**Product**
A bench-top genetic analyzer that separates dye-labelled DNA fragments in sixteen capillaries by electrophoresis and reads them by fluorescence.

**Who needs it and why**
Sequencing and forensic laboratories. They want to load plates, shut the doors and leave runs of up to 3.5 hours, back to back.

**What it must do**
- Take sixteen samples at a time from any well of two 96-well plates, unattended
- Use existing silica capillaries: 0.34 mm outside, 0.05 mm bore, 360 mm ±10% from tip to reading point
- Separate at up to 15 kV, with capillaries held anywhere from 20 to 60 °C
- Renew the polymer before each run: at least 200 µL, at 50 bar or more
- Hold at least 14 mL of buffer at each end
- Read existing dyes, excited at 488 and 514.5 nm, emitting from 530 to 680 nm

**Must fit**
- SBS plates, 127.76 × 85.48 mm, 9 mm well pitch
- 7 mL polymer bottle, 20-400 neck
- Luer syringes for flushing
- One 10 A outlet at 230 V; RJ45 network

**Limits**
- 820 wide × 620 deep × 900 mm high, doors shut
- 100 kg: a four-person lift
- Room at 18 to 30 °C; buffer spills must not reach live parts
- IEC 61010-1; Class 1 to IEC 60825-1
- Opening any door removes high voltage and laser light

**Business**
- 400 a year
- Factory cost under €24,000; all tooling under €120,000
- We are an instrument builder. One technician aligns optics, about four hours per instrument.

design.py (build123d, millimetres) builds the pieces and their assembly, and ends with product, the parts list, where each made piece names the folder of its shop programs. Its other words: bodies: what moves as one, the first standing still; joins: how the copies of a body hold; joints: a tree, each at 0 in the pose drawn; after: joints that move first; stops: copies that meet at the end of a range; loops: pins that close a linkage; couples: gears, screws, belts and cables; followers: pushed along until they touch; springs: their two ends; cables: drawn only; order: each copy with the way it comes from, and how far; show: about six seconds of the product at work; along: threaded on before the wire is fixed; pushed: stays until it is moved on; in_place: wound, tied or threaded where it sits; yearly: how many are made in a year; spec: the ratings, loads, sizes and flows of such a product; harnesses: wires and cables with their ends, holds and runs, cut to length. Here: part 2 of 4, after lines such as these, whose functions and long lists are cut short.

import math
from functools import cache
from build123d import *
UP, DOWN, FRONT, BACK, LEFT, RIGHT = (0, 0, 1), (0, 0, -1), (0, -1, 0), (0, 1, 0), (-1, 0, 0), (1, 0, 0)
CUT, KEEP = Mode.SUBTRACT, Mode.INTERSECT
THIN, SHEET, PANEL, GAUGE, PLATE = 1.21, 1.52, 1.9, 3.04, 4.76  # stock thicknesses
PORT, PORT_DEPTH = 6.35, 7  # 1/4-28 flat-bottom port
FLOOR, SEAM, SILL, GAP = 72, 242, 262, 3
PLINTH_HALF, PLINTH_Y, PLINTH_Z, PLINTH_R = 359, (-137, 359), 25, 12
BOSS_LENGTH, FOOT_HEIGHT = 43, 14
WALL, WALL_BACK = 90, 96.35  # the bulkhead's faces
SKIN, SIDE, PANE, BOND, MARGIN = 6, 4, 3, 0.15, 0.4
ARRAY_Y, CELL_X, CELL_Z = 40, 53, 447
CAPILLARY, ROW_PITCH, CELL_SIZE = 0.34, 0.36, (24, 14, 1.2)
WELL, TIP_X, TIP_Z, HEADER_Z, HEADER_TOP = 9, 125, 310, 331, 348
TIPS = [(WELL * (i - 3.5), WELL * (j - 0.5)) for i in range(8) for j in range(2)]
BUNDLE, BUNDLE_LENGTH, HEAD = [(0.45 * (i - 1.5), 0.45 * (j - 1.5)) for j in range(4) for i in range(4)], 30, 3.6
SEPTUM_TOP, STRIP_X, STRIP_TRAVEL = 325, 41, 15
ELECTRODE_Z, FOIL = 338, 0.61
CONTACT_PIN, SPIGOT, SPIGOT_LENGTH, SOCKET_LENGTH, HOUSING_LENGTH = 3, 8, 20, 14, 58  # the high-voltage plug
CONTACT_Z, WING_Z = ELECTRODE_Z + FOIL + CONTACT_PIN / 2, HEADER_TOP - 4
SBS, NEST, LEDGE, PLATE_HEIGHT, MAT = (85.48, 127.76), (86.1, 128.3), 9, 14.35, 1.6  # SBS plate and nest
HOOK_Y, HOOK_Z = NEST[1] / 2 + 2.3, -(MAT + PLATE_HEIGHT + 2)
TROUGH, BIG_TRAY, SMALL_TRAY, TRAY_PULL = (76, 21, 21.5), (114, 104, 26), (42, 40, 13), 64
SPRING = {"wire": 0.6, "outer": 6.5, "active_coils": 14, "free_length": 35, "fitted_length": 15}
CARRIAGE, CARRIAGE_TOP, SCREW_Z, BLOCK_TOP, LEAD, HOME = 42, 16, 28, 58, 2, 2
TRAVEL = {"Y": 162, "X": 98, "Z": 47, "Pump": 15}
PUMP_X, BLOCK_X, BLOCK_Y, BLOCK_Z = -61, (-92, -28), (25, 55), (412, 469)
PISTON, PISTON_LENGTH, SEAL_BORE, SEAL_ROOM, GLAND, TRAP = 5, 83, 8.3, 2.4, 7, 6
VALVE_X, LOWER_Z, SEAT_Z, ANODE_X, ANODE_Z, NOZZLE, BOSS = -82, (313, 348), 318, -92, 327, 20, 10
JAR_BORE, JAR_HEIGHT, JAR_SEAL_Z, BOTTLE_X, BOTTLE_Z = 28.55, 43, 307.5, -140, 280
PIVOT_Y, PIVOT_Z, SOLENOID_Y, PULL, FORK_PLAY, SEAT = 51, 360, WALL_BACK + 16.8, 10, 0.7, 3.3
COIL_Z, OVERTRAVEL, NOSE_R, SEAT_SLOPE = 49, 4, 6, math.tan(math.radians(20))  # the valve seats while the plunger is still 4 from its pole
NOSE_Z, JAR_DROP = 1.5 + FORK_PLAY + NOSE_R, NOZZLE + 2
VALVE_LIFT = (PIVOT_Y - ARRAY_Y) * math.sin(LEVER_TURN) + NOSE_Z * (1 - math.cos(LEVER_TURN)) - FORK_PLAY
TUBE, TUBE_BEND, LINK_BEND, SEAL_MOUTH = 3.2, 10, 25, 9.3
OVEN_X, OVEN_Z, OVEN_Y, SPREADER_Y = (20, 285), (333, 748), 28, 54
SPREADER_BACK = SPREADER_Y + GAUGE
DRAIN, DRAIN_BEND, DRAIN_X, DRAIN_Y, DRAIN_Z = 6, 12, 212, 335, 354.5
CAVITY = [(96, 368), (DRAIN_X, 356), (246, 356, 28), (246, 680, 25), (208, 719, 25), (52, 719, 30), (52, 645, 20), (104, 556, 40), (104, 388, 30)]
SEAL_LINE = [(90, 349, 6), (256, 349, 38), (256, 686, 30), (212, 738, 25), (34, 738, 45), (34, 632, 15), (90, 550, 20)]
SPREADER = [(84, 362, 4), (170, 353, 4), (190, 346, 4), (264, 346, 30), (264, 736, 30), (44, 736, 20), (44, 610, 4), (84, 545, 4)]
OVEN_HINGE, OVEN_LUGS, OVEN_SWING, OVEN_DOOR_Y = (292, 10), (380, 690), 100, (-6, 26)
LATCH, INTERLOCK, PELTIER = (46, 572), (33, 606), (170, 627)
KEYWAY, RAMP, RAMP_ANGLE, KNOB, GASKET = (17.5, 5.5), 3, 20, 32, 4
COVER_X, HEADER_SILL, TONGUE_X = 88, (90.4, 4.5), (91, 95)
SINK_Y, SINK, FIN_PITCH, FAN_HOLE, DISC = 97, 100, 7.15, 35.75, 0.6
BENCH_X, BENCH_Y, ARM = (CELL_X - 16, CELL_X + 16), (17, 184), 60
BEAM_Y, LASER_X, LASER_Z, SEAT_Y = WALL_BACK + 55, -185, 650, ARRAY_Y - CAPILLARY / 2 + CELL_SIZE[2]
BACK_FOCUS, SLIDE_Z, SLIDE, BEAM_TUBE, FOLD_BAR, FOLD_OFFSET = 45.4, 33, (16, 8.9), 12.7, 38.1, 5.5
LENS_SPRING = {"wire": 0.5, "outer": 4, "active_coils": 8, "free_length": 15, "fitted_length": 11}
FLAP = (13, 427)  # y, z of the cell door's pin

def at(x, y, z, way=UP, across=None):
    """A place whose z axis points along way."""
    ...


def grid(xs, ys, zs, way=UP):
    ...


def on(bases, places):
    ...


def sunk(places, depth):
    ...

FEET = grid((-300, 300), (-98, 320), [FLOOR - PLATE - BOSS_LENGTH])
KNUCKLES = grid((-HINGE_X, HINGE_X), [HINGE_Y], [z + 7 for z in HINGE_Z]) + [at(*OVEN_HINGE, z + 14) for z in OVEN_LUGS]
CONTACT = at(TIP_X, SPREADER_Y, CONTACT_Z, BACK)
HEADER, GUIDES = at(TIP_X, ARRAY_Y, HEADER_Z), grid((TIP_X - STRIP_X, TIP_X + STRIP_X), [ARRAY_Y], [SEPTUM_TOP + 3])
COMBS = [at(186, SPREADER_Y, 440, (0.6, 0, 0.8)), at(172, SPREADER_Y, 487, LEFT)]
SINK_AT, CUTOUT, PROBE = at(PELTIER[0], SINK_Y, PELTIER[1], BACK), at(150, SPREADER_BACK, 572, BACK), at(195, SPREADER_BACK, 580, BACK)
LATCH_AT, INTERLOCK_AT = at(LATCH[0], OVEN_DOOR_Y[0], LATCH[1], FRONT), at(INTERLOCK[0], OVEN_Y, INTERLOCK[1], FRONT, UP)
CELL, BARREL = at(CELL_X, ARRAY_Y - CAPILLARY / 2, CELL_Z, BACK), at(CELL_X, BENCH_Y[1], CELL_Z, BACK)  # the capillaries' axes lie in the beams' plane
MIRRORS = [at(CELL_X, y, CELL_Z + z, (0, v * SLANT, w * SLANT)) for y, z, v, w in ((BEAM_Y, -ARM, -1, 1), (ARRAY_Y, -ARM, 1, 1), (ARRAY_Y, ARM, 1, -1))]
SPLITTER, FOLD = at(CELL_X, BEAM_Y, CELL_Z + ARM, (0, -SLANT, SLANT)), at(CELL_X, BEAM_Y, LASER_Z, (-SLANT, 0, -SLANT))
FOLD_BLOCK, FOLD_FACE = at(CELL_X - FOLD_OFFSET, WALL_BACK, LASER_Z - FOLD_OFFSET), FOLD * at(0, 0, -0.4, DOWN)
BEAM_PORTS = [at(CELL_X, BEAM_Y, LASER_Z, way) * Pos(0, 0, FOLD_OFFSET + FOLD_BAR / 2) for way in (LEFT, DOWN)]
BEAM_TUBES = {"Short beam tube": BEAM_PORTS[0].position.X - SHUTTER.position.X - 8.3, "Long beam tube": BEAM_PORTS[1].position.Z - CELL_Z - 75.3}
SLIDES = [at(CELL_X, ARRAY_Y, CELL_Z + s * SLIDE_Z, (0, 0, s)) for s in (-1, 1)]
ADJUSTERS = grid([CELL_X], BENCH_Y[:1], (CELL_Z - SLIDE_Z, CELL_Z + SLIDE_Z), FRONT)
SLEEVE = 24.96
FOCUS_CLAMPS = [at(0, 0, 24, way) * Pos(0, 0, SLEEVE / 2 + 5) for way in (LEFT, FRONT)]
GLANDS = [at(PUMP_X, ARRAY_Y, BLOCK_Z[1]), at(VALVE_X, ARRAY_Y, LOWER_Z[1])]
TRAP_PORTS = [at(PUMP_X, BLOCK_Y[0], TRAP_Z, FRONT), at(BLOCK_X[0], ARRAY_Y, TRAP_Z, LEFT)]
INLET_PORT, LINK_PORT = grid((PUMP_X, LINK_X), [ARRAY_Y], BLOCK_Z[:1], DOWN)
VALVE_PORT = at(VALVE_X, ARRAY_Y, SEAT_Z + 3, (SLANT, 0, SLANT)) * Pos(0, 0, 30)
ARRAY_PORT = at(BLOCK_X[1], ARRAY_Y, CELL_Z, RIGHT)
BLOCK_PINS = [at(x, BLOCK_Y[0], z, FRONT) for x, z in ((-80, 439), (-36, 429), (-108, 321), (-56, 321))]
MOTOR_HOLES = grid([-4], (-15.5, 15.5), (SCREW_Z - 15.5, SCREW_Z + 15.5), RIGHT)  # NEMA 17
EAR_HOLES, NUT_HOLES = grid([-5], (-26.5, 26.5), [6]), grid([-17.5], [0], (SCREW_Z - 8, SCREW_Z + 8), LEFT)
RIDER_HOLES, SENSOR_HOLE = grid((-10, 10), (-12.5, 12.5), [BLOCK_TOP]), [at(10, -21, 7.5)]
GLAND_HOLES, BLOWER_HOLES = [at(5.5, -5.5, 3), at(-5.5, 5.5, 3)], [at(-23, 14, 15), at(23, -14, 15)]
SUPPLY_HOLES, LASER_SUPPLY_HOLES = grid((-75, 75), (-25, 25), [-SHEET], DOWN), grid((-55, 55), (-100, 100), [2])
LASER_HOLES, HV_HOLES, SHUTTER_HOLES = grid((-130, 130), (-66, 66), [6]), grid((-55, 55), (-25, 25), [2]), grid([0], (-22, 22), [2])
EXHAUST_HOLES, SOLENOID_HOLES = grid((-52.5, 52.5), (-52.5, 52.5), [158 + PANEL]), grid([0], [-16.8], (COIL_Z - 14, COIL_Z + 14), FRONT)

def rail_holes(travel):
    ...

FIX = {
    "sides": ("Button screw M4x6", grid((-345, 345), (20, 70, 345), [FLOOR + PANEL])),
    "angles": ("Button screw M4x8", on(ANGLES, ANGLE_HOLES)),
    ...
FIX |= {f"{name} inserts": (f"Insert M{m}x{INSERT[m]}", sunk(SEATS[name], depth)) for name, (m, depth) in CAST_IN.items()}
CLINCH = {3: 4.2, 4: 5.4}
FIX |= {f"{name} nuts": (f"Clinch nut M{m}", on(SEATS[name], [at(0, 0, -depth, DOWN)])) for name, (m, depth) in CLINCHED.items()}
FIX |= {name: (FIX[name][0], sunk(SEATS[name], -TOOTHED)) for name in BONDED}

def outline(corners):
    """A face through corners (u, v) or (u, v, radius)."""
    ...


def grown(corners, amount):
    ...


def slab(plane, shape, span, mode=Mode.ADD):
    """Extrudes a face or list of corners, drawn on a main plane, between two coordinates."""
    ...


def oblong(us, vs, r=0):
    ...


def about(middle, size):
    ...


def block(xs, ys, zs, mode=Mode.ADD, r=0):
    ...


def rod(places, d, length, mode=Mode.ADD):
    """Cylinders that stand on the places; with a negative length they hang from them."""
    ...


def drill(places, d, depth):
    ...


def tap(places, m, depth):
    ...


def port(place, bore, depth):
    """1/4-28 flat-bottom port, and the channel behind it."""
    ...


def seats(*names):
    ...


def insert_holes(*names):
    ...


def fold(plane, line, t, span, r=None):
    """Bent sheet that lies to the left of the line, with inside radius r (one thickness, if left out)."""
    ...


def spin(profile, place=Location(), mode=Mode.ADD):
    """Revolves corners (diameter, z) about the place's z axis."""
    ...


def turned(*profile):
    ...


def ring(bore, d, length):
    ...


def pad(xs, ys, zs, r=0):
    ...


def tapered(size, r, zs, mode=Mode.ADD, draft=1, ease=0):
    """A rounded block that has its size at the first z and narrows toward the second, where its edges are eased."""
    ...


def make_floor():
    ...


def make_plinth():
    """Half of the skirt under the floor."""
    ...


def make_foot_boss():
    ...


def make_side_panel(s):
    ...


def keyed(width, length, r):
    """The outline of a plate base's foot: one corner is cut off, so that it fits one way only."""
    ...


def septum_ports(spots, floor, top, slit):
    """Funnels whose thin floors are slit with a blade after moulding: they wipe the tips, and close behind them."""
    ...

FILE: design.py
def make_reservoir_septum(slit=True):
    length, width, _ = TROUGH
    with BuildPart() as septum:
        block(about(0, length), about(0, width), (0, 2), r=4)
        block(about(0, length - 2.2), about(0, width - 2.2), (-3, 0), r=2.9)
        block(about(0, length - 5.2), about(0, width - 5.2), (-3, 0), CUT, 1.4)
        septum_ports(TIPS, 0, 2, slit)
    return septum.part


def make_plate_base():
    with BuildPart() as base:
        extrude(Pos(0, 0, LEDGE - 2) * outline(keyed(78, 118, 4)), 2 - LEDGE, taper=1)
        tapered((NEST[0] + 4.4, NEST[1] + 4.4), 3, (LEDGE - 2, LEDGE + 6))
        tapered((NEST[0] + 0.15, NEST[1] + 0.15), 1, (LEDGE + 6, LEDGE), CUT, 0.7)  # SBS nest
        tapered((NEST[0] + 2, NEST[1] + 2), 2, (LEDGE + 6, LEDGE + 4), CUT, 30)
        extrude(Pos(0, 0, LEDGE) * outline(keyed(74, 114, 2)), 2 - LEDGE, taper=1, mode=CUT)
        slab(Plane.YZ, [(-20, LEDGE), (20, LEDGE), (23, LEDGE + 7), (-23, LEDGE + 7)], (-50, 50), CUT)
    return base.part


def make_plate_septum(slit=True):
    with BuildPart() as septum:
        block((-38, 38), (-56, 56), (0, MAT), r=3)
        with GridLocations(WELL, WELL, 8, 12):
            Cone(2.85, 3.25, 2.5, align=(Align.CENTER, Align.CENTER, Align.MAX))
        septum_ports([(WELL * (i - 3.5), WELL * (j - 5.5)) for i in range(8) for j in range(12)], -2.5, MAT, slit)
    return septum.part


def make_retainer():
    hook, arm = HOOK_Z, HOOK_Y
    with BuildPart() as retainer:
        slab(Plane.YZ, [(arm + 0.3, 0), (arm, hook), (arm - 0.7, hook), (arm - 0.65, hook - 0.6), (arm + 0.4, hook - 3), (arm + 1.4, hook - 3), (arm + 1.9, 0)], (-15, 15))
        slab(Plane.XZ, [(-15, 0), (-14, hook - 3), (14, hook - 3), (15, 0)], (0, 80), KEEP)
        mirror(about=Plane.XZ)
        block((-45, 45), about(0, 2 * arm + 3.8), (0, 2), r=4)
        for s in (-1, 1):
            block((-16, 16), (s * (arm - 3), s * (arm + 0.3)), (0, 2), CUT)  # window over the hook
            for y in (-42, 42):
                block((s * 41.2, s * 43), about(y, 24), (-3, 0))  # locates on the plate
        with GridLocations(WELL, WELL, 8, 12):
            Cylinder(2.6, 6, mode=CUT)
    return retainer.part


# Polymer pump

def seal_lead_in(place):
    spin([(0, 0), (SEAL_MOUTH, 0), (0, -SEAL_MOUTH / 2 * math.sqrt(3))], place, CUT)


def make_pump_block():
    with BuildPart() as pump:
        slab(Plane.XZ, oblong(BLOCK_X, BLOCK_Z, 2), BLOCK_Y)
        drill(GLANDS[:1], SEAL_BORE, GLAND + TRAP + 2 * SEAL_ROOM)
        drill(GLANDS[:1], PISTON + 0.6, 41)
        seal_lead_in(GLANDS[0])
        port(INLET_PORT, 1.7, 17)  # channels wider than 1 mm, for the drills' reach
        port(LINK_PORT, 3.2, 35)
        port(TRAP_PORTS[0], 1.7, 12)
        port(TRAP_PORTS[1], 2.6, 28)
        for d, depth in ((10, 7), (9, 9), (HEAD + 0.2, 32)):
            drill([ARRAY_PORT], d, depth)
        spin([(0, -9), (6, -9), (0, -9 - 3 * math.sqrt(3))], ARRAY_PORT, CUT)  # the ferrule's seat
        drill(BLOCK_PINS, 6.1, 30)
        tap(seats("pump gland"), 3, 11)
    return pump.part


def make_lower_block():
    (low, top), (x, _, z) = LOWER_Z, VALVE_PORT.position
    left, right = about(VALVE_X, 70)
    with BuildPart() as lower:
        slab(Plane.XZ, [(left, low), (right, low), (right, x + z - right), (x + z - top, top), (left, top)], BLOCK_Y)
        groove = about(JAR_SEAL_Z, 2.6)
        spin([(0, low), (28, low), (28, groove[1]), (25, groove[1]), (25, groove[0]), (28, groove[0]), (28, low - BOSS), (7, low - BOSS), (7, low - NOZZLE), (0, low - NOZZLE)], Pos(VALVE_X, ARRAY_Y))
        for d, depth in ((SEAL_BORE, GLAND + SEAL_ROOM), (SEAT, 60)):
            drill(GLANDS[1:], d, depth)
        bore = PISTON + 0.6
        spin([(0, SEAT_Z), (SEAT, SEAT_Z), (bore, SEAT_Z + (bore - SEAT) / 2 * SEAT_SLOPE), (bore, top), (0, top)], Pos(VALVE_X, ARRAY_Y), CUT)  # coned seat
        seal_lead_in(GLANDS[1])
        port(VALVE_PORT, 2.9, 28)
        drill([at(ANODE_X, BLOCK_Y[0], ANODE_Z, FRONT)], 4.1, 30)
        drill([at(ANODE_X, ARRAY_Y, ANODE_Z)], 2.5, 30)
        drill(BLOCK_PINS, 6.1, 30)
        tap(seats("valve gland"), 3, 11)
    return lower.part


def make_piston():
    return turned((0, 0), (PISTON - 1, 0), (PISTON, 1.5), (PISTON, PISTON_LENGTH), (0, PISTON_LENGTH))


def make_gland():
    with BuildPart() as gland:
        spin([(PISTON + 0.2, -GLAND), (SEAL_BORE - 0.1, -GLAND), (SEAL_BORE - 0.1, 0), (22, 0), (22, 3), (PISTON + 0.2, 3)])
        drill(GLAND_HOLES, 3.4, 3)
    return gland.part


def make_trap_ring():
    """Keeps the two piston seals apart and lets water round the piston"""
    d, half = SEAL_BORE - 0.1, TRAP / 2
    with BuildPart() as trap:
        spin([(5.3, -half), (d, -half), (d, -1.5), (7, -1.5), (7, 1.5), (d, 1.5), (d, half), (5.3, half)])
        drill([at(0, -5, 0, FRONT)], 1.7, 10)
    return trap.part


def make_luer_fitting():
    """1/4-28 male to Luer female: 4.29 at the mouth, 6% taper. Its blind nose shuts the port; half a turn opens it."""
    with BuildPart() as fitting:
        spin([(0, -PORT_DEPTH), (4.6, -PORT_DEPTH), (4.6, -5.3), (PORT, -4.7), (PORT, 0.5), (5, 0.5), (5, 2), (9, 2), (9, 8), (6.7, 8), (6.7, 14),
              (4.29, 14), (3.81, 6), (2.2, 6), (2.2, -6.3), (0, -6.3)])
        drill([at(0, -3, -5.8, FRONT)], 0.8, 6)
    return fitting.part


def make_block_pin():
    length, seat = WALL - BLOCK_Y[0], BLOCK_Y[1] - BLOCK_Y[0]
    with BuildPart() as pin:
        spin([(0, -0.1), (6, -0.1), (6, -seat), (11, -seat), (11, -length), (0, -length)])
        tap([at(0, 0, 0), at(0, 0, -length, DOWN)], 4, 9.5)
    return pin.part


def make_array_knob():
    return turned((3.8, -5.4), (4.8, -5.4), (4.8, -7), (8.5, -7), (8.5, -6), (10, -5.2), (10, 1), (8.5, 1), (8.5, 3), (21, 3), (22, 3.5), (22, 10.5), (21, 11), (3.8, 11))


def make_ferrule():
    return turned((HEAD, -9 - 0.9 * math.sqrt(3)), (4.2, -9 - 0.9 * math.sqrt(3)), (6, -9), (6, -7.2), (5.8, -7), (HEAD, -7))


def make_valve_pin():
    """Its origin is where the cone meets the seat."""
    head = PIVOT_Z - 1 - SEAT_Z - VALVE_LIFT
    return turned((0, -SEAT_SLOPE), (SEAT - 2, -SEAT_SLOPE), (4.6, (4.6 - SEAT) / 2 * SEAT_SLOPE), (4.6, 10), (PISTON, 12), (PISTON, head), (9.4, head), (9.4, head + 2.5), (0, head + 2.5))


def make_valve_lever():
    nose, tail = ARRAY_Y - PIVOT_Y, SOLENOID_Y - PIVOT_Y
    with BuildPart() as lever:
        with BuildSketch():
            with Locations((nose, NOSE_Z)):
                Circle(NOSE_R)
            add(outline(oblong((nose - 2.5, nose + 4.5), (0, 4))), mode=KEEP)
            add(outline([(nose + 3, -4), (tail + 7, -4, 2), (tail + 7, 3.6, 2), (tail - 7, 3.6), (tail - 20, 2.5), (5, 4), (-2, 9), (nose - 2.5, 9, 1), (nose - 2.5, 3.7),
                         (nose + 5.5, 3.7, 0.8), (nose + 5.5, -1.6, 0.5), (nose + 3, -1)]))
            Circle(1.55, mode=CUT)
            with Locations((tail + 0.4, 0)):
                SlotOverall(6.4, 4.2, mode=CUT)
        extrude(amount=GAUGE / 2, both=True)
    return lever.part


def make_lever_post():
    with BuildPart() as post:
        block(about(VALVE_X, 18), (PIVOT_Y - 5, WALL), (PIVOT_Z - 5, PIVOT_Z + 27))
        block(about(VALVE_X, 3.4), (0, WALL), (0, PIVOT_Z + 10), CUT)
        drill([at(VALVE_X + 9, PIVOT_Y, PIVOT_Z, RIGHT)], 3, 18)
        tap(seats("lever post"), 3, 13.5)
    return post.part


def make_anode_jar():
    with BuildPart() as jar:
        spin([(0, 0), (33, 0), (34, 0.5), (34, 28), (33.4, 28), (33.4, 28.8), (34, 28.8), (34, JAR_HEIGHT), (JAR_BORE + 1.4, JAR_HEIGHT),
              (JAR_BORE, JAR_HEIGHT - 2), (JAR_BORE, 2.5), (0, 2.5)])  # the groove marks 16 mL
        drill([at(0, -18, 31, FRONT)], 2.5, 6)  # overflow
    return jar.part


def make_bottle_cap():
    """20-400 thread; the hole round the tube is the vent."""
    return turned((20, -9), (25, -9), (25, 2), (24, 2.5), (3.6, 2.5), (3.6, 0), (20, 0))


def make_bottle_holder():
    with BuildPart() as holder:
        block(about(BOTTLE_X, 40), (23, WALL), (BOTTLE_Z - 4, BOTTLE_Z + 26), r=3)
        rod([at(BOTTLE_X, ARRAY_Y, BOTTLE_Z)], 25.6, 30, CUT)
        tap(seats("bottle holder"), 4, 17.5)
    return holder.part


def make_tube(path, bend, d=TUBE, wall=TUBE / 4):
    with BuildPart() as tube:
        with BuildLine(Plane.XZ) as line:
            FilletPolyline(*path, radius=bend)
        with BuildSketch(Plane((path[0][0], 0, path[0][1]))):
            Circle(d / 2)
            Circle(d / 2 - wall, mode=CUT)
        sweep(path=line.wire())
    return tube.part


COVER_LINE = [(-136, WALL - THIN), (-120, WALL - THIN), (-120, 38), (-102, 20), (-46, 20), (-28, 38), (-28, WALL - THIN), (-12, WALL - THIN)]


def make_pump_cover():
    with BuildPart() as cover:
        fold(Plane.XY, COVER_LINE, THIN, (BLOCK_Z[1] + 1, 599))
        drill(seats("pump cover"), 3.4, 3)
    return cover.part


def make_pump_cover_top():
    with BuildPart() as top:
        slab(Plane.XY, [(x, y, 2 * THIN) for x, y in COVER_LINE[1:-1]], (599, 599 + THIN))
    return top.part


# Capillary array

def make_header():
    top, back = HEADER_TOP - HEADER_Z, HEADER.inverse() * CONTACT
    with BuildPart() as header:
        for x, low in ((47, 0), (49.5, WING_Z - HEADER_Z)):  # its wings ride on the oven's ledges
            slab(Plane.XY, [(-58, -17, 1), (58, -17, 1), (58, -12), (x, -12, 2.1), (x, 14, 2), (-x, 14, 2), (-x, -12, 2.1), (-58, -12)], (low, top))
        rod([back], SPIGOT, SPIGOT_LENGTH)  # shrouds the live pin
        block((-35.5, 35.5), (-8.5, 8.5), (ELECTRODE_Z - HEADER_Z, top), CUT, 3.3)
        rod([at(x, y, 0) for x, y in TIPS], 0.85, top, CUT)
        guides = grid((-STRIP_X, STRIP_X), [0], [0])
        rod(guides, 4.2, top, CUT)
        rod(guides, 7.2, 12, CUT)
        drill(sunk([back], -SPIGOT_LENGTH), CONTACT_PIN + 0.1, SPIGOT_LENGTH + 5.5)
        drill(on([HEADER.inverse()], seats("header")), 3.4, 5)
    return header.part


def make_header_sill():
    """The oven's gasket lands on it."""
    return pad(about(0, HEADER_SILL[0]), (0, 3), (0, HEADER_SILL[1]))


def make_electrode_tube():
    return ring(0.4, 0.8, ELECTRODE_Z + 2 - TIP_Z)  # its live upper end lies under 6 mm of potting


def make_electrode_plate():
    with BuildPart() as plate:
        block((-35, 35), (-8, 8), (0, FOIL), r=3)
        rod([at(x, y, 0) for x, y in TIPS], 0.85, FOIL, CUT)
    return plate.part


def make_potting():
    with BuildPart() as potting:
        block((-35.5, 35.5), (-8.5, 8.5), (0, 8), r=3.3)
        for d, height in ((0.8, 2 - FOIL), (0.36, 8)):
            rod([at(x, y, 0) for x, y in TIPS], d, height, CUT)
        block(about(0, CONTACT_PIN), (3, 9), (0, CONTACT_PIN), CUT)
    return potting.part


def make_stripper_plate():
    with BuildPart() as plate:
        block((-46, 46), (-10, 10), (0, 3), r=3)
        rod([at(x, y, 0) for x, y in TIPS], 3.2, 3, CUT)
        rod(grid((-STRIP_X, STRIP_X), [0], [0]), 3, 3, CUT)
    return plate.part


def coil(spring):
    return ring(spring["outer"] - 2 * spring["wire"], spring["outer"], spring["fitted_length"])


def make_stripper_spring():
    return coil(SPRING)


def make_cell_base():
    with BuildPart() as base:
        block(about(0, CELL_SIZE[0]), about(0, CELL_SIZE[1]), (-3, 0))
        block((-2, 2), (-7, 7), (-0.3, 0), CUT)  # beam groove
    return base.part


def make_cell_cover():
    """Each of its sixteen V-grooves holds a capillary down on the flat base"""
    (length, width, thick), apex, edge = CELL_SIZE, CAPILLARY / 2 * (1 + math.sqrt(2)), 8 * ROW_PITCH
    grooves = [(edge - k * ROW_PITCH / 2, apex - (0 if k % 2 else ROW_PITCH / 2)) for k in range(33)]
    with BuildPart() as cover:
        block(about(0, length), about(0, width), (0, thick))
        chamfer(cover.edges().group_by(Axis.Z)[-1], 0.5)  # leads it into its seat
        slab(Plane.YZ, [(-edge, 0), (edge, 0), *grooves], about(0, length), CUT)
        block((-2, 2), about(0, width), (0, 0.45), CUT)
        block((-1.5, 1.5), (-3.5, 3.5), (0, 2), CUT)
    return cover.part


def make_bundle_head():
    """Its collar lies behind the ferrule, under the knob, so that pressure cannot drive it out."""
    return turned((2.6, 0), (HEAD, 0), (HEAD, 8), (4.6, 8), (4.6, 9.5), (HEAD, 9.5), (HEAD, BUNDLE_LENGTH), (2.6, BUNDLE_LENGTH))


def make_bundle_potting():
    """Seals the capillaries in the bundle head against the pump's pressure"""
    with BuildPart() as potting:
        rod([at(0, 0, 0)], 2.6, BUNDLE_LENGTH)
        rod([at(x, y, 0) for x, y in BUNDLE], 0.36, BUNDLE_LENGTH, CUT)
    return potting.part


def make_comb():
    """It stays on the oven's wall, and the capillaries are laid into it in pairs"""
    with BuildPart() as comb:
        block((-19, 0), (-10, 10), (-0.5, 0.5))
        block((0, 3), (-5, 5), (-0.5, 0.5))
        with Locations((-16, 0)), GridLocations(0, 2.2, 1, 8):
            Box(8, 1, 2, mode=CUT)
    return comb.part


def make_array_seal():
    with BuildPart() as seal:
        slab(Plane.XZ, [(72, CELL_Z - 6), (96, CELL_Z - 6), (104, CELL_Z - 14), (104, CELL_Z + 14), (96, CELL_Z + 6), (72, CELL_Z + 6)], (ARRAY_Y + 1, ARRAY_Y + 4))
    return seal.part


# Oven

def make_oven_shell():
    (x0, x1), (z0, z1), (hx, hy) = OVEN_X, OVEN_Z, OVEN_HINGE
    stop = Vector(hx, hy) + Vector(x1 - hx, -10).rotate(Axis.Z, OVEN_SWING)
    with BuildPart() as shell:
        slab(Plane.XZ, oblong(OVEN_X, OVEN_Z, 4), (OVEN_Y, WALL))
        block((x0 + SIDE, x1 - SIDE), (OVEN_Y + SIDE, WALL), (z0 + SIDE, z1 - SIDE), CUT)
        slab(Plane.XZ, grown(CAVITY, SIDE), (OVEN_Y, SPREADER_Y))
        block((TIP_X - 60, DRAIN_X + 18), (OVEN_Y, SPREADER_Y), (z0, 372))
        block((x0, 104), (OVEN_Y, ARRAY_Y + 8), about(CELL_Z, 38))
        rod(sunk(seats("oven"), 6), 16, WALL - OVEN_Y)
        rod(FIX["spreader inserts"][1], 12, OVEN_Y - SPREADER_Y)
        rod(FIX["fan cover inserts"][1] + FIX["keeper inserts"][1], 11, -9)
        for z in OVEN_LUGS:
            slab(Plane.XY, [(x1 - 1, 50), (x1 - 1, OVEN_Y), (hx - 6, OVEN_Y), (hx - 6, hy), (hx + 1, hy - 5.5), (stop.X, stop.Y), (hx + 6, 50)], (z, z + 14))
            rod([at(hx, hy, z)], 12, 14)
        drill(KNUCKLES[4:], 5.06, 14)
        slab(Plane.XZ, CAVITY, (OVEN_Y, WALL), CUT)
        slab(Plane.XY, [(TIP_X + s * x, y) for s in (-1, 1) for x, y in [(49.5, OVEN_Y), (47.2, OVEN_Y + 2.3), (47.2, SPREADER_Y + 1)][::s]], (z0, HEADER_TOP + 0.2), CUT)
        slab(Plane.YZ, [(OVEN_Y, WING_Z - 1.1), (OVEN_Y + 4, WING_Z - 0.1), (SPREADER_Y, WING_Z - 0.1), (SPREADER_Y, HEADER_TOP + 0.2), (OVEN_Y, HEADER_TOP + 0.2)], about(TIP_X, 99.6), CUT)  # the header's ledges
        block(about(TIP_X, 104), (OVEN_Y, OVEN_Y + 2.3), (WING_Z - 0.1, HEADER_TOP + 0.2), CUT)
        slab(Plane.XZ, [(97, 365), (DRAIN_X, 353), (DRAIN_X, 360), (97, 369)], (SPREADER_Y - 3, SPREADER_Y), CUT)  # channel along the spreader's foot
        block(about(DRAIN_X, 14), (OVEN_Y + SIDE, SPREADER_Y), (353, 360), CUT)  # sump
        block(about(TIP_X, HEADER_SILL[0] + 0.8), (OVEN_Y, 48), (z0, HEADER_TOP + HEADER_SILL[1] + 0.4), CUT)
        for xs in (about(TIP_X - STRIP_X, 7.8), (93, TIP_X + STRIP_X + 3.9)):  # for the stripper's pins and the capillaries
            block(xs, (OVEN_Y, 48), (z0, 369), CUT)
        block(about(TIP_X, 17), (OVEN_Y, WALL), (z0, HEADER_TOP), CUT)
        block((BENCH_X[0] - 4, BENCH_X[1] + 1), (OVEN_Y, WALL), about(CELL_Z, 152), CUT)
        slab(Plane.XZ, [(x, CELL_Z + s * z) for s in (-1, 1) for x, z in [(105, 15.5), (96, 6.5), (x0, 6.5)][::s]], (OVEN_Y, ARRAY_Y + 4), CUT)
        with BuildSketch(Plane(LATCH_AT).offset(OVEN_DOOR_Y[0] - OVEN_Y)):  # the latch pin turns a quarter between two stops
            Circle(11.5)
            with Locations((9.5, -9.5), (-9.5, 9.5)):
                Rectangle(16, 16, mode=CUT)
            Circle(4.6)
            Rectangle(LATCH[0] - x0, 3.4, align=(Align.MAX, Align.CENTER))
        extrude(amount=-10, mode=CUT)
        with Locations(INTERLOCK_AT):
            Box(14.2, 10.2, 10, mode=CUT)
        drill(seats("oven"), 5.2, 6)
        rod(seats("oven"), 9, WALL, CUT)
        insert_holes("spreader", "fan cover", "keeper", "header")
    return shell.part


def make_oven_door():
    (x0, x1), (z0, z1), (y0, y1), (hx, hy) = OVEN_X, OVEN_Z, OVEN_DOOR_Y, OVEN_HINGE
    with BuildPart() as door:
        slab(Plane.XZ, oblong(OVEN_X, OVEN_Z, 4), OVEN_DOOR_Y)
        fillet(door.edges().group_by(Axis.Y)[0], 3)
        block((x0 + SIDE, x1 - SIDE), (y0 + SIDE, y1), (z0 + SIDE, z1 - SIDE), CUT)
        block((x0, x0 + SIDE), (y0 + 10, y1), about(CELL_Z, 192), CUT)
        block(about(TIP_X, 124), (12, y1), (z0, z0 + SIDE), CUT)
        slab(Plane.XZ, outline(SEAL_LINE) - grown(SEAL_LINE, -5), (y0 + SIDE, OVEN_Y + 1 - GASKET))
        block(TONGUE_X, (OVEN_Y + 1 - GASKET, ARRAY_Y), about(CELL_Z, 12))  # shuts the array's slot
        rod(sunk([LATCH_AT], 1), 16, -29)
        rod(sunk([INTERLOCK_AT], -4), 7, 28)  # presses the interlock switch
        drill([LATCH_AT], 8.3, 32)
        for z in OVEN_LUGS:
            slab(Plane.XY, [(x1 - 1, hy - 6), (hx + 6, hy - 6, 5.9), (hx + 6, hy + 6, 5.9), (x1 - 1, hy + 6)], (z + 15, z + 29))
            block((x1 - 12, x1 - 1), (y0 + SIDE, y1), (z + 10, z + 34))
        rod(KNUCKLES[4:], 5.2, 15, CUT)
    return door.part


def make_oven_gasket():
    """Soft open-cell foam, 8 kPa at a quarter's squeeze: 45 N on the door."""
    with BuildPart() as gasket:
        slab(Plane.XZ, outline(SEAL_LINE) - grown(SEAL_LINE, -5), (OVEN_Y + 1 - GASKET, OVEN_Y + 1))
        block((COVER_X, 100), (0, WALL), about(CELL_Z, 12), CUT)
    return gasket.part


def make_door_pad():
    """It and the array pad are each squeezed by a third, round the capillaries."""
    return pad(TONGUE_X, (ARRAY_Y - 1, ARRAY_Y + 2), about(CELL_Z, 12))


def make_door_insulation():
    with BuildPart() as foam:
        slab(Plane.XZ, grown(SEAL_LINE, -5.5), (OVEN_DOOR_Y[0] + SIDE, OVEN_DOOR_Y[0] + SIDE + 20))
    return foam.part


BLOWER_LEADS = [at(232, SPREADER_Y, 432, FRONT), at(88, SPREADER_Y, 645, FRONT)]


def make_spreader():
    """Earthed, and bedded on the shell in silicone sealant."""
    with BuildPart() as plate:
        slab(Plane.XZ, SPREADER, (SPREADER_Y, SPREADER_BACK))
        drill(seats("spreader", "sink"), 4.5, 4)
        drill(seats("heat block"), 3.4, 4)
        drill(seats("sensors", "blowers"), 3, 20)
        drill(seats("oven earth"), 4, 5)
        drill(BLOWER_LEADS, 12, 4)
        drill([at(DRAIN_X, SPREADER_Y, DRAIN_Z, FRONT)], DRAIN + 0.2, 4)
        drill([at(x, SPREADER_Y, z, FRONT) for x, z in ((160, 666), (226, 652), (155, 590), (229, 577), (161, 523), (217, 485), (229, 478))], 3.2, 4)  # for longer arrays' combs
        with Locations(*on(COMBS, [Pos(0, 0, 1)])):
            Box(8, 10.2, 3, mode=CUT)
    return plate.part


def make_oven_insulation():
    with BuildPart() as foam:
        slab(Plane.XZ, SPREADER, (SPREADER_BACK, SPREADER_BACK + 20))
        slab(Plane.XZ, oblong((PELTIER[0] - 45, PELTIER[0] + 52), (553, 665), 4), (SPREADER_Y, WALL), CUT)
        rod(seats("spreader"), 28, 20, CUT)
        drill(BLOWER_LEADS, 20, 30)
    return foam.part


def make_heat_block():
    with BuildPart() as heat_block:
        block(about(0, 50.8), about(0, 50.8), (SPREADER_BACK - SINK_Y, -4))
        tap(on([SINK_AT.inverse()], seats("heat block")), 3, 11.5)
    return heat_block.part


def sink_section():
    fins = [(FIN_PITCH * (6.5 - i) + x, z) for i in range(14) for x, z in ((1.2, 8), (0.8, 33), (-0.8, 33), (-1.2, 8))]
    return [(-SINK / 2, 0), (SINK / 2, 0), (SINK / 2, 8), *fins, (-SINK / 2, 8)]


def make_heat_sink():
    with BuildPart() as sink:
        slab(Plane.XZ, sink_section(), about(0, SINK))
        rod(grid((-FAN_HOLE, FAN_HOLE), (-FAN_HOLE, -25, 25, FAN_HOLE), [0]), 4, 8, CUT)
    return sink.part


def make_fan_cover():
    with BuildPart() as cover:
        slab(Plane.XZ, [(41, 640, 20), (55, 625, 8), (110, 625, 10), (143, 695, 25), (124, 731, 20), (41, 731, 40)], (OVEN_Y - SHEET, OVEN_Y))
        for x, z, turn in ((62, 692, -55), (114, 701, 25), (72, 646, 35)):
            with Locations(Pos(x, OVEN_Y, z) * Rot(0, turn, 0)):
                Box(11, 6, 5, mode=CUT)
        drill([at(104, OVEN_Y - SHEET, 635, FRONT)], 8, 3)
        drill(seats("fan cover"), 3.4, 3)
    return cover.part


def make_gutter():
    """With the spreader it forms a trough, which leads condensate past the header into the sump."""
    with BuildPart() as gutter:
        slab(Plane.YZ, [(0, 0), (7, 0), (7, 1.5), (1.5, 1.5), (1.5, 4), (0, 4)], (0, 122))
    return gutter.part


def make_keeper():
    with BuildPart() as keeper:
        with BuildSketch(Plane(LATCH_AT).offset(OVEN_DOOR_Y[0] - OVEN_Y)):
            with Locations((-5, 0)):
                RectangleRounded(36, 34, 3)
            SlotCenterToCenter(*KEYWAY, rotation=90, mode=CUT)
            Circle(4.8, mode=CUT)
        extrude(amount=SHEET)
        with BuildSketch(Plane(LATCH_AT).offset(OVEN_DOOR_Y[0] - OVEN_Y)):  # ramps that draw the door in
            SlotCenterToCenter(KEYWAY[0], KEYWAY[1] + 2 * RAMP, rotation=90)
        extrude(amount=SHEET, taper=90 - RAMP_ANGLE, mode=CUT)
        drill(seats("keeper"), 3.4, 3)
    return keeper.part


def make_latch_knob():
    with BuildPart() as knob:
        spin([(0, -40), (7, -40), (8, -39.5), (8, -30.9), (6, -30.9), (6, -30.1), (8, -30.1), (8, 0), (KNOB, 0), (KNOB, 11), (KNOB - 2, 12), (0, 12)])
        drill([at(4, 0, OVEN_DOOR_Y[0] - OVEN_Y - 1.5, RIGHT)], 3, 8)
    return knob.part


def make_hv_socket():
    """The header's spigot enters its rubber-lined mouth; behind the contact the lead is potted in"""
    seat, mouth, tail = WALL - SPREADER_Y, SPIGOT_LENGTH + 0.5, SPIGOT_LENGTH + 0.5 + SOCKET_LENGTH
    return turned((11.2, 0), (15, 0), (15, seat), (8.5, seat), (8.5, seat + 2), (10, seat + 2), (10, seat + 8), (8.6, seat + 8.7), (8.6, HOUSING_LENGTH),
                  (5, HOUSING_LENGTH), (5, tail), (6, tail), (6, mouth), (11.2, mouth))


def make_hv_seal():
    """Lines the mouth. Its three lips grip the spigot, so that no open surface leads out from the live pin"""
    lips = [(d, z + dz) for z in (17, 11, 5) for d, dz in ((SPIGOT + 0.1, 1.5), (SPIGOT - 0.4, 0.5), (SPIGOT - 0.4, -0.5), (SPIGOT + 0.1, -1.5))]
    return turned((SPIGOT + 1, 0), (11.4, 0), (11.4, SPIGOT_LENGTH), (SPIGOT + 0.1, SPIGOT_LENGTH), *lips)


def make_hv_potting():
    return ring(4, 5, HOUSING_LENGTH - SPIGOT_LENGTH - SOCKET_LENGTH - 0.5)

# Optics

def make_bench():
    """The detection block: beam channels and seats for the optics are milled from its left side
    Mirrors and splitter are bonded with their backs on the pockets' walls and an edge on the floor."""
    (x0, x1), (y0, y1), z = BENCH_X, BENCH_Y, CELL_Z
    half = [(y1, 30, 4), (166, 30, 6), (166, 75, 4), (WALL_BACK + 10, 75, 4), (WALL_BACK + 10, 91), (WALL_BACK, 91), (WALL_BACK, 75, 4), (y0, 75), (y0, 16), (SEAT_Y - 4, 16, 4)]
    channel, deep = (x0, CELL_X + 6), (x0, CELL_X + 12.5)
    with BuildPart() as bench:
        slab(Plane.YZ, [(y, z + s * h, *r) for s in (1, -1) for y, h, *r in half[::s]], BENCH_X)
        slab(Plane.YZ, [(y0, FLAP[1] - 4), (y0, FLAP[1] + 4), (FLAP[0] - 4, FLAP[1] + 4, 3.9), (FLAP[0] - 4, FLAP[1] - 4, 3.9)], BENCH_X)
        with BuildSketch(Plane.XZ.offset(-SEAT_Y)), Locations((CELL_X, z)):  # the cell's seat, between four shoulders
            Rectangle(CELL_SIZE[0] + 0.2, CELL_SIZE[1] + 0.1)
            Rectangle(x1 - x0, 6.6)
            with GridLocations(CELL_SIZE[0] + 0.2 - 6.6, 0, 2, 1):
                SlotCenterToCenter(CELL_SIZE[1] + 0.1, 6.6, rotation=90)
        extrude(amount=5, mode=CUT)
        with BuildSketch(Plane.YZ.offset(x0)):
            for s in (-1, 1):
                with Locations(((ARRAY_Y + BEAM_Y) / 2, z + s * ARM)):
                    SlotCenterToCenter(BEAM_Y - ARRAY_Y, 7)
                with Locations((ARRAY_Y, z + s * (ARM + 13) / 2)):
                    SlotCenterToCenter(ARM - 13, 7, rotation=90)
            with Locations((BEAM_Y, z)):
                SlotCenterToCenter(2 * ARM, 7, rotation=90)
            for place in MIRRORS + [SPLITTER]:
                (_, u, v), (_, du, dv) = (place * Pos(0, 0, 4)).position, Plane(place).z_dir
                with Locations((u, v)):
                    RectangleRounded(12, 24, 3.3, rotation=math.degrees(math.atan2(dv, du)))
        extrude(amount=channel[1] - x0, mode=CUT)
        for y in (ARRAY_Y + BACK_FOCUS, 158, 170):
            slab(Plane.YZ, oblong((y, y + 9), about(z, 34), 4.2), deep, CUT)
        for place in SLIDES:
            slab(Plane.YZ, oblong(about(ARRAY_Y, SLIDE[0] + 10), about(place.position.Z, SLIDE[1] + 0.1), 4.2), deep, CUT)
        drill(ADJUSTERS, 5, 12)
        drill(ADJUSTERS, 4.5, ARRAY_Y + SLIDE[0] / 2 + LENS_SPRING["fitted_length"] - y0)
        drill([at(CELL_X, BEAM_Y, z + 75)], 6, 8)
        drill([BARREL], 20, y1 - 48)
        drill([at(CELL_X, SEAT_Y, z, FRONT)], 8, 10)
        rod(grid([CELL_X], [SEAT_Y + 1], about(z, 17), FRONT), 5, 30, CUT)  # lets the beams into the cell
        drill([at(x0, *FLAP, LEFT)], 4, 32)
        drill(seats("bench"), 4.5, 10)
        tap(seats("bench lid"), 3, 7.5)
        tap(seats("block covers"), 3, 26.5)
        tap(seats("barrel"), 4, 13.5)
        tap(seats("cell door"), 3, 14)
    return bench.part


def make_bench_lid():
    with BuildPart() as lid:
        half = [(BENCH_Y[1] - 1, 29, 2), (165, 29, 2), (165, 74, 2), (OVEN_Y + 1, 74, 2), (OVEN_Y + 1, 8), (SEAT_Y + 1, 8)]
        slab(Plane.YZ, [(y, CELL_Z + s * h, *r) for s in (1, -1) for y, h, *r in half[::s]], (BENCH_X[0] - SHEET, BENCH_X[0]))
        drill(seats("bench lid"), 3.4, 3)
    return lid.part


def make_block_cover(s):
    with BuildPart() as cover:
        slab(Plane.XZ, oblong((OVEN_X[0], COVER_X), (CELL_Z + s * 26, CELL_Z + s * 94), 1), (FLAP[0], OVEN_Y))
        slab(Plane.XZ, oblong(about(CELL_X, 32.2), (CELL_Z, CELL_Z + s * 80), 3.3), (BENCH_Y[0], OVEN_Y), CUT)
        drill(seats("block covers"), 3.4, 18)
    return cover.part


def make_cell_door():
    (y, z), x = FLAP, OVEN_X[0]
    with BuildPart() as door:
        slab(Plane.XZ, [(x, z - 4), (BENCH_X[0] - 0.2, z - 4), (BENCH_X[0] - 0.2, z + 8, 1.7), (BENCH_X[1] + 0.2, z + 8, 1.7), (BENCH_X[1] + 0.2, z - 4), (COVER_X, z - 4),
                        (COVER_X, CELL_Z + 25), (x, CELL_Z + 25), (x, CELL_Z + 9, 1.7), (-8, CELL_Z + 9, 2), (-8, CELL_Z - 9, 2), (x, CELL_Z - 9, 1.7)], about(y, 8))
        slab(Plane.XZ, oblong(about(CELL_X, 22), about(CELL_Z, 10), 1), (y, ARRAY_Y - 5))
        drill([at(x, y, z, LEFT)], 4.2, 70)
        drill(seats("cell door"), 3.2, 8)
        drill(sunk(seats("cell door"), 2.8), 6.5, 6)  # room for the washer that keeps the screw captive
    return door.part


def make_cell_pad():
    return pad((-11, 11), (-5, 5), (-5, -2), 1)


def make_lens_slide():
    """A fine screw moves it against a spring, and the condenser's focus with it across the bores: 0.025 for 18 degrees"""
    with BuildPart() as slide:
        block((BENCH_X[0] - CELL_X + 0.05, 12.5), about(0, SLIDE[0]), about(0, SLIDE[1]))
        drill([at(0, 0, SLIDE[1] / 2)], 12.1, SLIDE[1] - 1)
        drill([at(0, 0, SLIDE[1] / 2)], 8, SLIDE[1])
    return slide.part


def make_lens_spring():
    return coil(LENS_SPRING)


def make_mirror_housing():
    """With its two tubes it shuts the beam in, from the shutter to the detection block"""
    here = [FOLD_BLOCK.inverse()]
    with BuildPart() as housing:
        block(about(0, FOLD_BAR), (0, BEAM_Y - WALL_BACK + 20), about(0, FOLD_BAR))
        with Locations(*on(here, sunk([FOLD_FACE], -10))):
            Box(200, 200, 20, mode=CUT)
        drill(on(here, [FOLD_FACE]), 20.5, 2)
        drill(on(here, BEAM_PORTS), BEAM_TUBE + 0.1, 8)
        drill(on(here, BEAM_PORTS), 7, FOLD_OFFSET + FOLD_BAR / 2 + 2)
        tap(on(here, seats("mirror housing")), 4, 17.5)
        tap(on(here, seats("mirror plate")), 3, 13)
    return housing.part


def make_mirror_plate():
    with BuildPart() as plate:
        rod([at(0, 0, -2)], 41, -PLATE)
        drill(on([FOLD.inverse()], seats("mirror plate")), 3.4, PLATE)
    return plate.part


def make_beam_tube(name):
    return ring(BEAM_TUBE - 3, BEAM_TUBE, BEAM_TUBES[name] + 8)


def make_lens_barrel():
    with BuildPart() as barrel:
        spin([(25.1, 0), (50, 0), (50, 5), (32, 5), (32, 32), (25, 32), (25, 12), (20, 12), (20, 10), (25.1, 10)])
        drill(on([BARREL.inverse()], seats("barrel")), 4.5, 5)
        drill(FOCUS_CLAMPS, 3, 7)
    return barrel.part


def make_camera_sleeve():
    """Carries the camera on a C-mount, 25.4 x 0.794. It slides 2 each way to focus and turns to square the spectrum; two set screws lock it"""
    return turned((20, 14), (SLEEVE, 14), (SLEEVE, 34), (31, 34), (31, 38), (24, 38), (24, 38.9), (25.4, 38.9), (25.4, 41.7), (24.8, 42), (20, 42))


def make_duct_flange():
    with BuildPart() as flange:
        block((-62, 62), (-62, 62), (158, 158 + PANEL), r=5)
        with BuildSketch(Plane.XY.offset(158)):  # finger guard
            Circle(55)
            with GridLocations(12, 0, 8, 1):
                Rectangle(2, 110, mode=CUT)
        extrude(amount=PANEL, mode=CUT)
        drill(EXHAUST_HOLES, 4.5, 3)
    return flange.part


def make_duct():
    """It stands 20 out of the rear cover, as the spigot for an exhaust hose"""
    return ring(110.3, 114.3, 134)


# Bought parts

@cache
def make_fastener(kind):
    style, size = kind.rsplit(" M", 1)
    if style == "Clinch nut":
        m = int(size)
        return turned((m, -0.9), (CLINCH[m], -0.9), (CLINCH[m], 0), (1.6 * m + 1.5, 0), (1.6 * m + 1.5, m / 2), (m, m / 2))
    m, length = map(float, size.split("x"))
    if style == "Insert":
        return ring(m, m + 1, -length)
    head = {"Cap screw": [(1.5 * m + 1, 0), (1.5 * m + 1, m), (0, m)], "Button screw": [(1.9 * m, 0), (1.9 * m, 0.15 * m), (1.5 * m, 0.38 * m), (0.8 * m, 0.55 * m), (0, 0.55 * m)],
            "Thumb screw": [(6, 0), (6, 5), (12, 5), (12, 7.5), (0, 7.5)]}[style.replace("Earth stud", "Cap screw")]
    with BuildPart() as screw:
        spin([(0, -length), (m, -length), (m, 0), *head])
        if style != "Thumb screw":
            with BuildSketch(Plane.XY.offset(head[-1][1])):
                RegularPolygon((0.4 if style == "Cap screw" else 0.32) * m, 6, major_radius=False)
            extrude(amount=-0.35 * m, mode=CUT)
    return screw.part


def make_nut(m, flats, height):
    with BuildPart() as nut:
        with BuildSketch():
            RegularPolygon(flats / 2, 6, major_radius=False)
            Circle(m / 2, mode=CUT)
        extrude(amount=height)
    return nut.part


def make_set_screw(m=3, length=5):
    with BuildPart() as screw:
        spin([(0, -length), (1.4, -length), (1.4, 0.7 - length), (m, 0.7 - length), (m, 0), (0, 0)])
        with BuildSketch():
            RegularPolygon(m / 4, 6, major_radius=False)
        extrude(amount=-0.6 * m, mode=CUT)
    return screw.part


def make_o_ring(bore, cord):
    with BuildPart() as seal:
        Torus((bore + cord) / 2, cord / 2)
    return seal.part


def make_e_clip():
    with BuildPart() as clip:
        add(ring(6, 12, 0.7))
        block((0, 7), (-2.6, 2.6), (0, 1), CUT)
    return clip.part


def make_tie_mount():
    with BuildPart() as mount:
        block((-9.5, 9.5), (-9.5, 9.5), (0, 1.5), r=2)
        block((-4, 4), (-3, 3), (0, 4.5))
        block((-2, 2), (-3, 3), (1.5, 3.3), CUT)
        drill([at(0, 6.3, 1.5)], 3.2, 1.5)
    return mount.part


def make_grommet(hole, panel):
    bore, wall = hole - 4, -panel - 0.1
    return turned((bore, 2, 0.9), (hole + 5, 2, 0.9), (hole + 5, 0), (hole, 0), (hole, wall), (hole + 1, wall), (hole - 1, wall - 3), (bore, wall - 3, 0.9))


def make_foot():
    with BuildPart() as foot:
        spin([(0, 0), (50, 0), (50, 9, 3), (20, 10), (10, 10), (10, FOOT_HEIGHT + 40), (0, FOOT_HEIGHT + 40)])
        with BuildSketch():
            RegularPolygon(6.5, 6, major_radius=False)
        extrude(amount=FOOT_HEIGHT)
    return foot.part


def make_snap_in(face, body, panel, r=1, mouth=None):
    """A unit that snaps into a panel: its flange stands on z = 0, and two barbs catch behind the panel."""
    with BuildPart() as unit:
        block(about(0, face[0]), about(0, face[1]), (0, face[2]), r=r)
        block(about(0, body[0]), about(0, body[1]), (-body[2], 0))
        for x in about(0, body[0]):
            slab(Plane.XZ, [(x, -panel), (x + math.copysign(0.6, x), -panel), (x, -panel - 4)], (-2.5, 2.5))
        if mouth:
            block(about(0, mouth[0]), about(0, mouth[1]), mouth[2], CUT)
    return unit.part


def make_unit(size, flange, holes, d=4.5):
    """A boxed unit on a mounting flange."""
    with BuildPart() as unit:
        for length, width, height in (size, flange):
            block(about(0, length), about(0, width), (0, height), r=2)
        drill(holes, d, flange[2])
    return unit.part


def make_laser():
    with BuildPart() as laser:
        add(make_unit((300, 120, 120), (280, 144, 6), LASER_HOLES))
        rod([at(150, 0, BEAM_Y - WALL_BACK, RIGHT)], 30, 30)
        drill([at(180, 0, BEAM_Y - WALL_BACK, RIGHT)], 5, 10)
        drill([at(0, 0, 120)], 110, 10)
        drill(EXHAUST_HOLES, 4, 52)
    return laser.part


def make_shutter():
    with BuildPart() as shutter:
        add(make_unit((16, 32, 70), (16, 54, 2), SHUTTER_HOLES))
        drill([at(8, 0, BEAM_Y - WALL_BACK, RIGHT)], 6, 16)
    return shutter.part


def make_power_supply():
    with BuildPart() as supply:
        block((-107.5, 90.5), (-57.5, 57.5), (0, 30))
        block((90.5, 107.5), (-57.5, 57.5), (0, 17))
        drill(SUPPLY_HOLES, 4, SHEET + 5.5)
    return supply.part


def make_inlet():
    with BuildPart() as inlet:
        slab(Plane.XY, [(s * x, s * y, 2) for s in (-1, 1) for x, y in ((15.5, -25.75), (25, -4), (25, 4), (15.5, 25.75))], (0, 3))
        block((-13.5, 13.5), (-23.5, 23.5), (-24, 0), r=2)
        slab(Plane.XY, [(-12.3, -22), (12.3, -22), (12.3, -10), (7.3, -5), (-7.3, -5), (-12.3, -10)], (-13.5, 3), CUT)  # IEC C14
        with Locations((-7, -15.5, -6), (7, -15.5, -6), (0, -11.5, -6)):
            Box(2, 4, 15)
        block((-9, 9), (8, 20), (3, 6), r=1)
        drill(grid((-20, 20), [0], [3]), 3.4, 3)
    return inlet.part


def make_fan(size, depth, holes):
    with BuildPart() as fan:
        block(about(0, size), about(0, size), (0, depth), r=4)
        rod([at(0, 0, 0)], size - 4, depth, CUT)
        rod([at(0, 0, 1)], 0.4 * size, depth - 2)
        block(about(0, size - 2), (-2, 2), (1, 3))
        with PolarLocations(0.32 * size, 7), Locations(Pos(0, 0, depth / 2 + 1) * Rot(40, 0, 0)):
            Box(0.27 * size, 0.2 * size, 1.2)
        rod(grid((-holes, holes), (-holes, holes), [0]), 4.3, depth, CUT)
    return fan.part


def make_blower():
    with BuildPart() as blower:
        rod([at(0, 0, 0)], 46, 15)
        slab(Plane.XY, [(-22, -6), (-10, -32), (8, -23), (0, 0)], (0, 15))
        rod(BLOWER_HOLES, 9, -15)
        spin([(20, 15), (32, 15), (32, 4), (20, 4)], mode=CUT)
        drill(BLOWER_HOLES, 3.4, 15)
    return blower.part


def make_cutout():
    with BuildPart() as cutout:
        block((-15.5, 15.5), (-4, 4), (0, 1), r=3)
        rod([at(0, 0, 0)], 16, 12)
        drill(grid((-12, 12), [0], [1]), 3.4, 1)
    return cutout.part


def make_thermistor():
    with BuildPart() as probe:
        add(ring(3.2, 7, 1))
        block((-2, 2), (3, 13), (0, 4))
        block((-2, 2), (2, 3), (0, 1))
    return probe.part


def rail_section(play=0):
    half = [(7.5, 0), (7.5, 4.5), (6.3, 5.8), (6.3, 6.8), (7.5, 8), (7.5, 10 + play)]
    return [(s * (y + play), z) for s in (1, -1) for y, z in half[::s]]


def make_rail(axis):
    with BuildPart() as rail:
        slab(Plane.YZ, rail_section(), (0.5, CARRIAGE + TRAVEL[axis] - 0.5))
        drill(rail_holes(TRAVEL[axis]), 3.5, 6)
        rod(rail_holes(TRAVEL[axis]), 6, 5, CUT)
    return rail.part


def make_carriage():
    with BuildPart() as carriage:
        block(about(0, CARRIAGE), (-16, 16), (4, CARRIAGE_TOP))
        slab(Plane.YZ, rail_section(0.05), about(0, CARRIAGE), CUT)
        drill(RIDER_HOLES, 3, BLOCK_TOP - CARRIAGE_TOP + 4)
    return carriage.part


def make_motor():
    with BuildPart() as motor:
        slab(Plane.YZ, oblong(about(0, 42.3), about(SCREW_Z, 42.3)), (-50, -10))
        chamfer(motor.edges().filter_by(Axis.X), 4.5)
        rod([at(-10, 0, SCREW_Z, RIGHT)], 22, 2)
        drill([at(-8, 0, SCREW_Z, RIGHT)], 8.1, 20)
        drill(MOTOR_HOLES, 3, 10.5)
        block((-47, -42), (-22, -15), about(SCREW_Z, 16), CUT)  # socket for the leads
    return motor.part


def make_pump_motor():
    """A short stack under its encoder."""
    with BuildPart() as motor:
        add(make_motor())
        block((-50, -35), (16, 22), about(SCREW_Z, 44), CUT)
    return motor.part


def make_lead_screw(axis):
    with BuildPart() as screw:
        rod([at(-28, 0, SCREW_Z, RIGHT)], 8, 38 + CARRIAGE + TRAVEL[axis])
    return screw.part


def make_lead_nut():
    with BuildPart() as nut:
        spin([(8, -10), (10.2, -10), (10.2, 0), (22, 0), (22, 3.5), (10.2, 3.5), (10.2, 5), (8, 5)], at(-14, 0, SCREW_Z, LEFT))
        drill(NUT_HOLES, 3.5, 3.5)
    return nut.part


def make_home_sensor():
    with BuildPart() as sensor:
        block((4, 27), (-25, -17), (0, 7.5))
        drill(SENSOR_HOLE, 3.2, 8)
    return sensor.part


def make_solenoid():
    with BuildPart() as solenoid:
        block((-18, 18), (-16.8, 14.2), about(COIL_Z, 50))
        for d, depth in ((12.2, 35), (4.2, 50)):
            rod([at(0, 0, COIL_Z - 25)], d, depth, CUT)
        drill(SOLENOID_HOLES, 4, 5)
    return solenoid.part


def make_plunger():
    pole = COIL_Z + 10 - PULL - OVERTRAVEL
    with BuildPart() as plunger:
        spin([(0, -5.2), (12, -5.2), (12, 5.8), (15.2, 5.8), (15.2, 6.4), (12, 6.4), (12, pole), (4, pole), (4, 76.8), (0, 76.8)])
        block((-1.8, 1.8), (-6, 6), (-6, 4.8), CUT)
        drill([at(6, 0, 0, RIGHT)], 4, 12)
    return plunger.part


def make_contact_socket():
    """With the length of its lead that lies in the housing."""
    with BuildPart() as socket:
        spin([(CONTACT_PIN, 0), (6, 0), (6, SOCKET_LENGTH), (4, SOCKET_LENGTH), (4, HOUSING_LENGTH - SPIGOT_LENGTH), (0, HOUSING_LENGTH - SPIGOT_LENGTH), (0, 11), (CONTACT_PIN, 11)])
        block((-3, 3), (-0.4, 0.4), (0, 1), CUT)
    return socket.part


def make_tact_switch():
    with BuildPart() as switch:
        block((-6, 6), (-6, 6), (0, 3.5))
        drill([at(0, 0, 3.5)], 6.9, 2.3)
    return switch.part


def make_check_valve():
    return turned((1.6, -PORT_DEPTH), (5, -PORT_DEPTH), (5, -5), (PORT, -5), (PORT, 1), (11, 1), (11, 14), (PORT, 14), (PORT, 14 - PORT_DEPTH), (1.6, 14 - PORT_DEPTH))


def make_tube_nut():
    return turned((TUBE, -PORT_DEPTH), (5, -PORT_DEPTH), (5, -5), (PORT, -5), (PORT, 2), (9.5, 2), (9.5, 10), (TUBE, 10))


def make_bottle():
    return turned((0, 0), (25, 0, 2), (25, 29, 2), (20, 32), (20, 42), (15, 42), (15, 31), (23, 27), (23, 1), (0, 1))


def make_sample_plate():
    with BuildPart() as plate:
        block(about(0, SBS[0]), about(0, SBS[1]), (0, 2.41), r=3.2)
        block((-41, 41), (-62, 62), (0, PLATE_HEIGHT), r=2)
        with Locations((0, 0, PLATE_HEIGHT - 6.75)), GridLocations(WELL, WELL, 8, 12):
            Cone(0.9, 3.2, 13.5, mode=CUT)  # 10 microlitres stand 2.5 deep
    return plate.part


def make_lens(d, thickness, sag):
    with BuildPart() as lens:
        with BuildSketch(Plane.XZ):
            with BuildLine():
                Polyline((0, thickness), (0, 0), (d / 2, 0), (d / 2, thickness - sag))
                TangentArc((0, thickness), (d / 2, thickness - sag), tangent=(1, 0))
            make_face()
        revolve(axis=Axis.Z)
    return lens.part


def make_prism():
    with BuildPart() as prism:
        slab(Plane.XZ, [(-12.5, 0), (12.5, 0), (12.5, 8), (-12.5, 2)], (-12.5, 12.5))
    return prism.part


def copies(places, piece):
    return [place * piece for place in places]


def fasteners(kind):
    return [place * make_fastener(kind) for name, places in FIX.values() if name == kind for place in places]


if __name__ == "__main__":
    assembly = Compound(children=[
        Location() * make_floor(),  # Floor-1
        *copies([at(0, sum(PLINTH_Y) / 2, PLINTH_Z, UP, way) for way in (RIGHT, LEFT)], make_plinth()),  # Plinth
        *copies(FEET, make_foot_boss()),  # Foot boss
        *copies(sunk(FEET, FLOOR - PLATE - BOSS_LENGTH), make_foot()),  # Levelling foot
        *copies(sunk(FEET, 5), make_nut(10, 16, 5)),  # Lock nut
        Location() * make_side_panel(-1),  # Left side panel-1
        Location() * make_side_panel(1),  # Right side panel-1
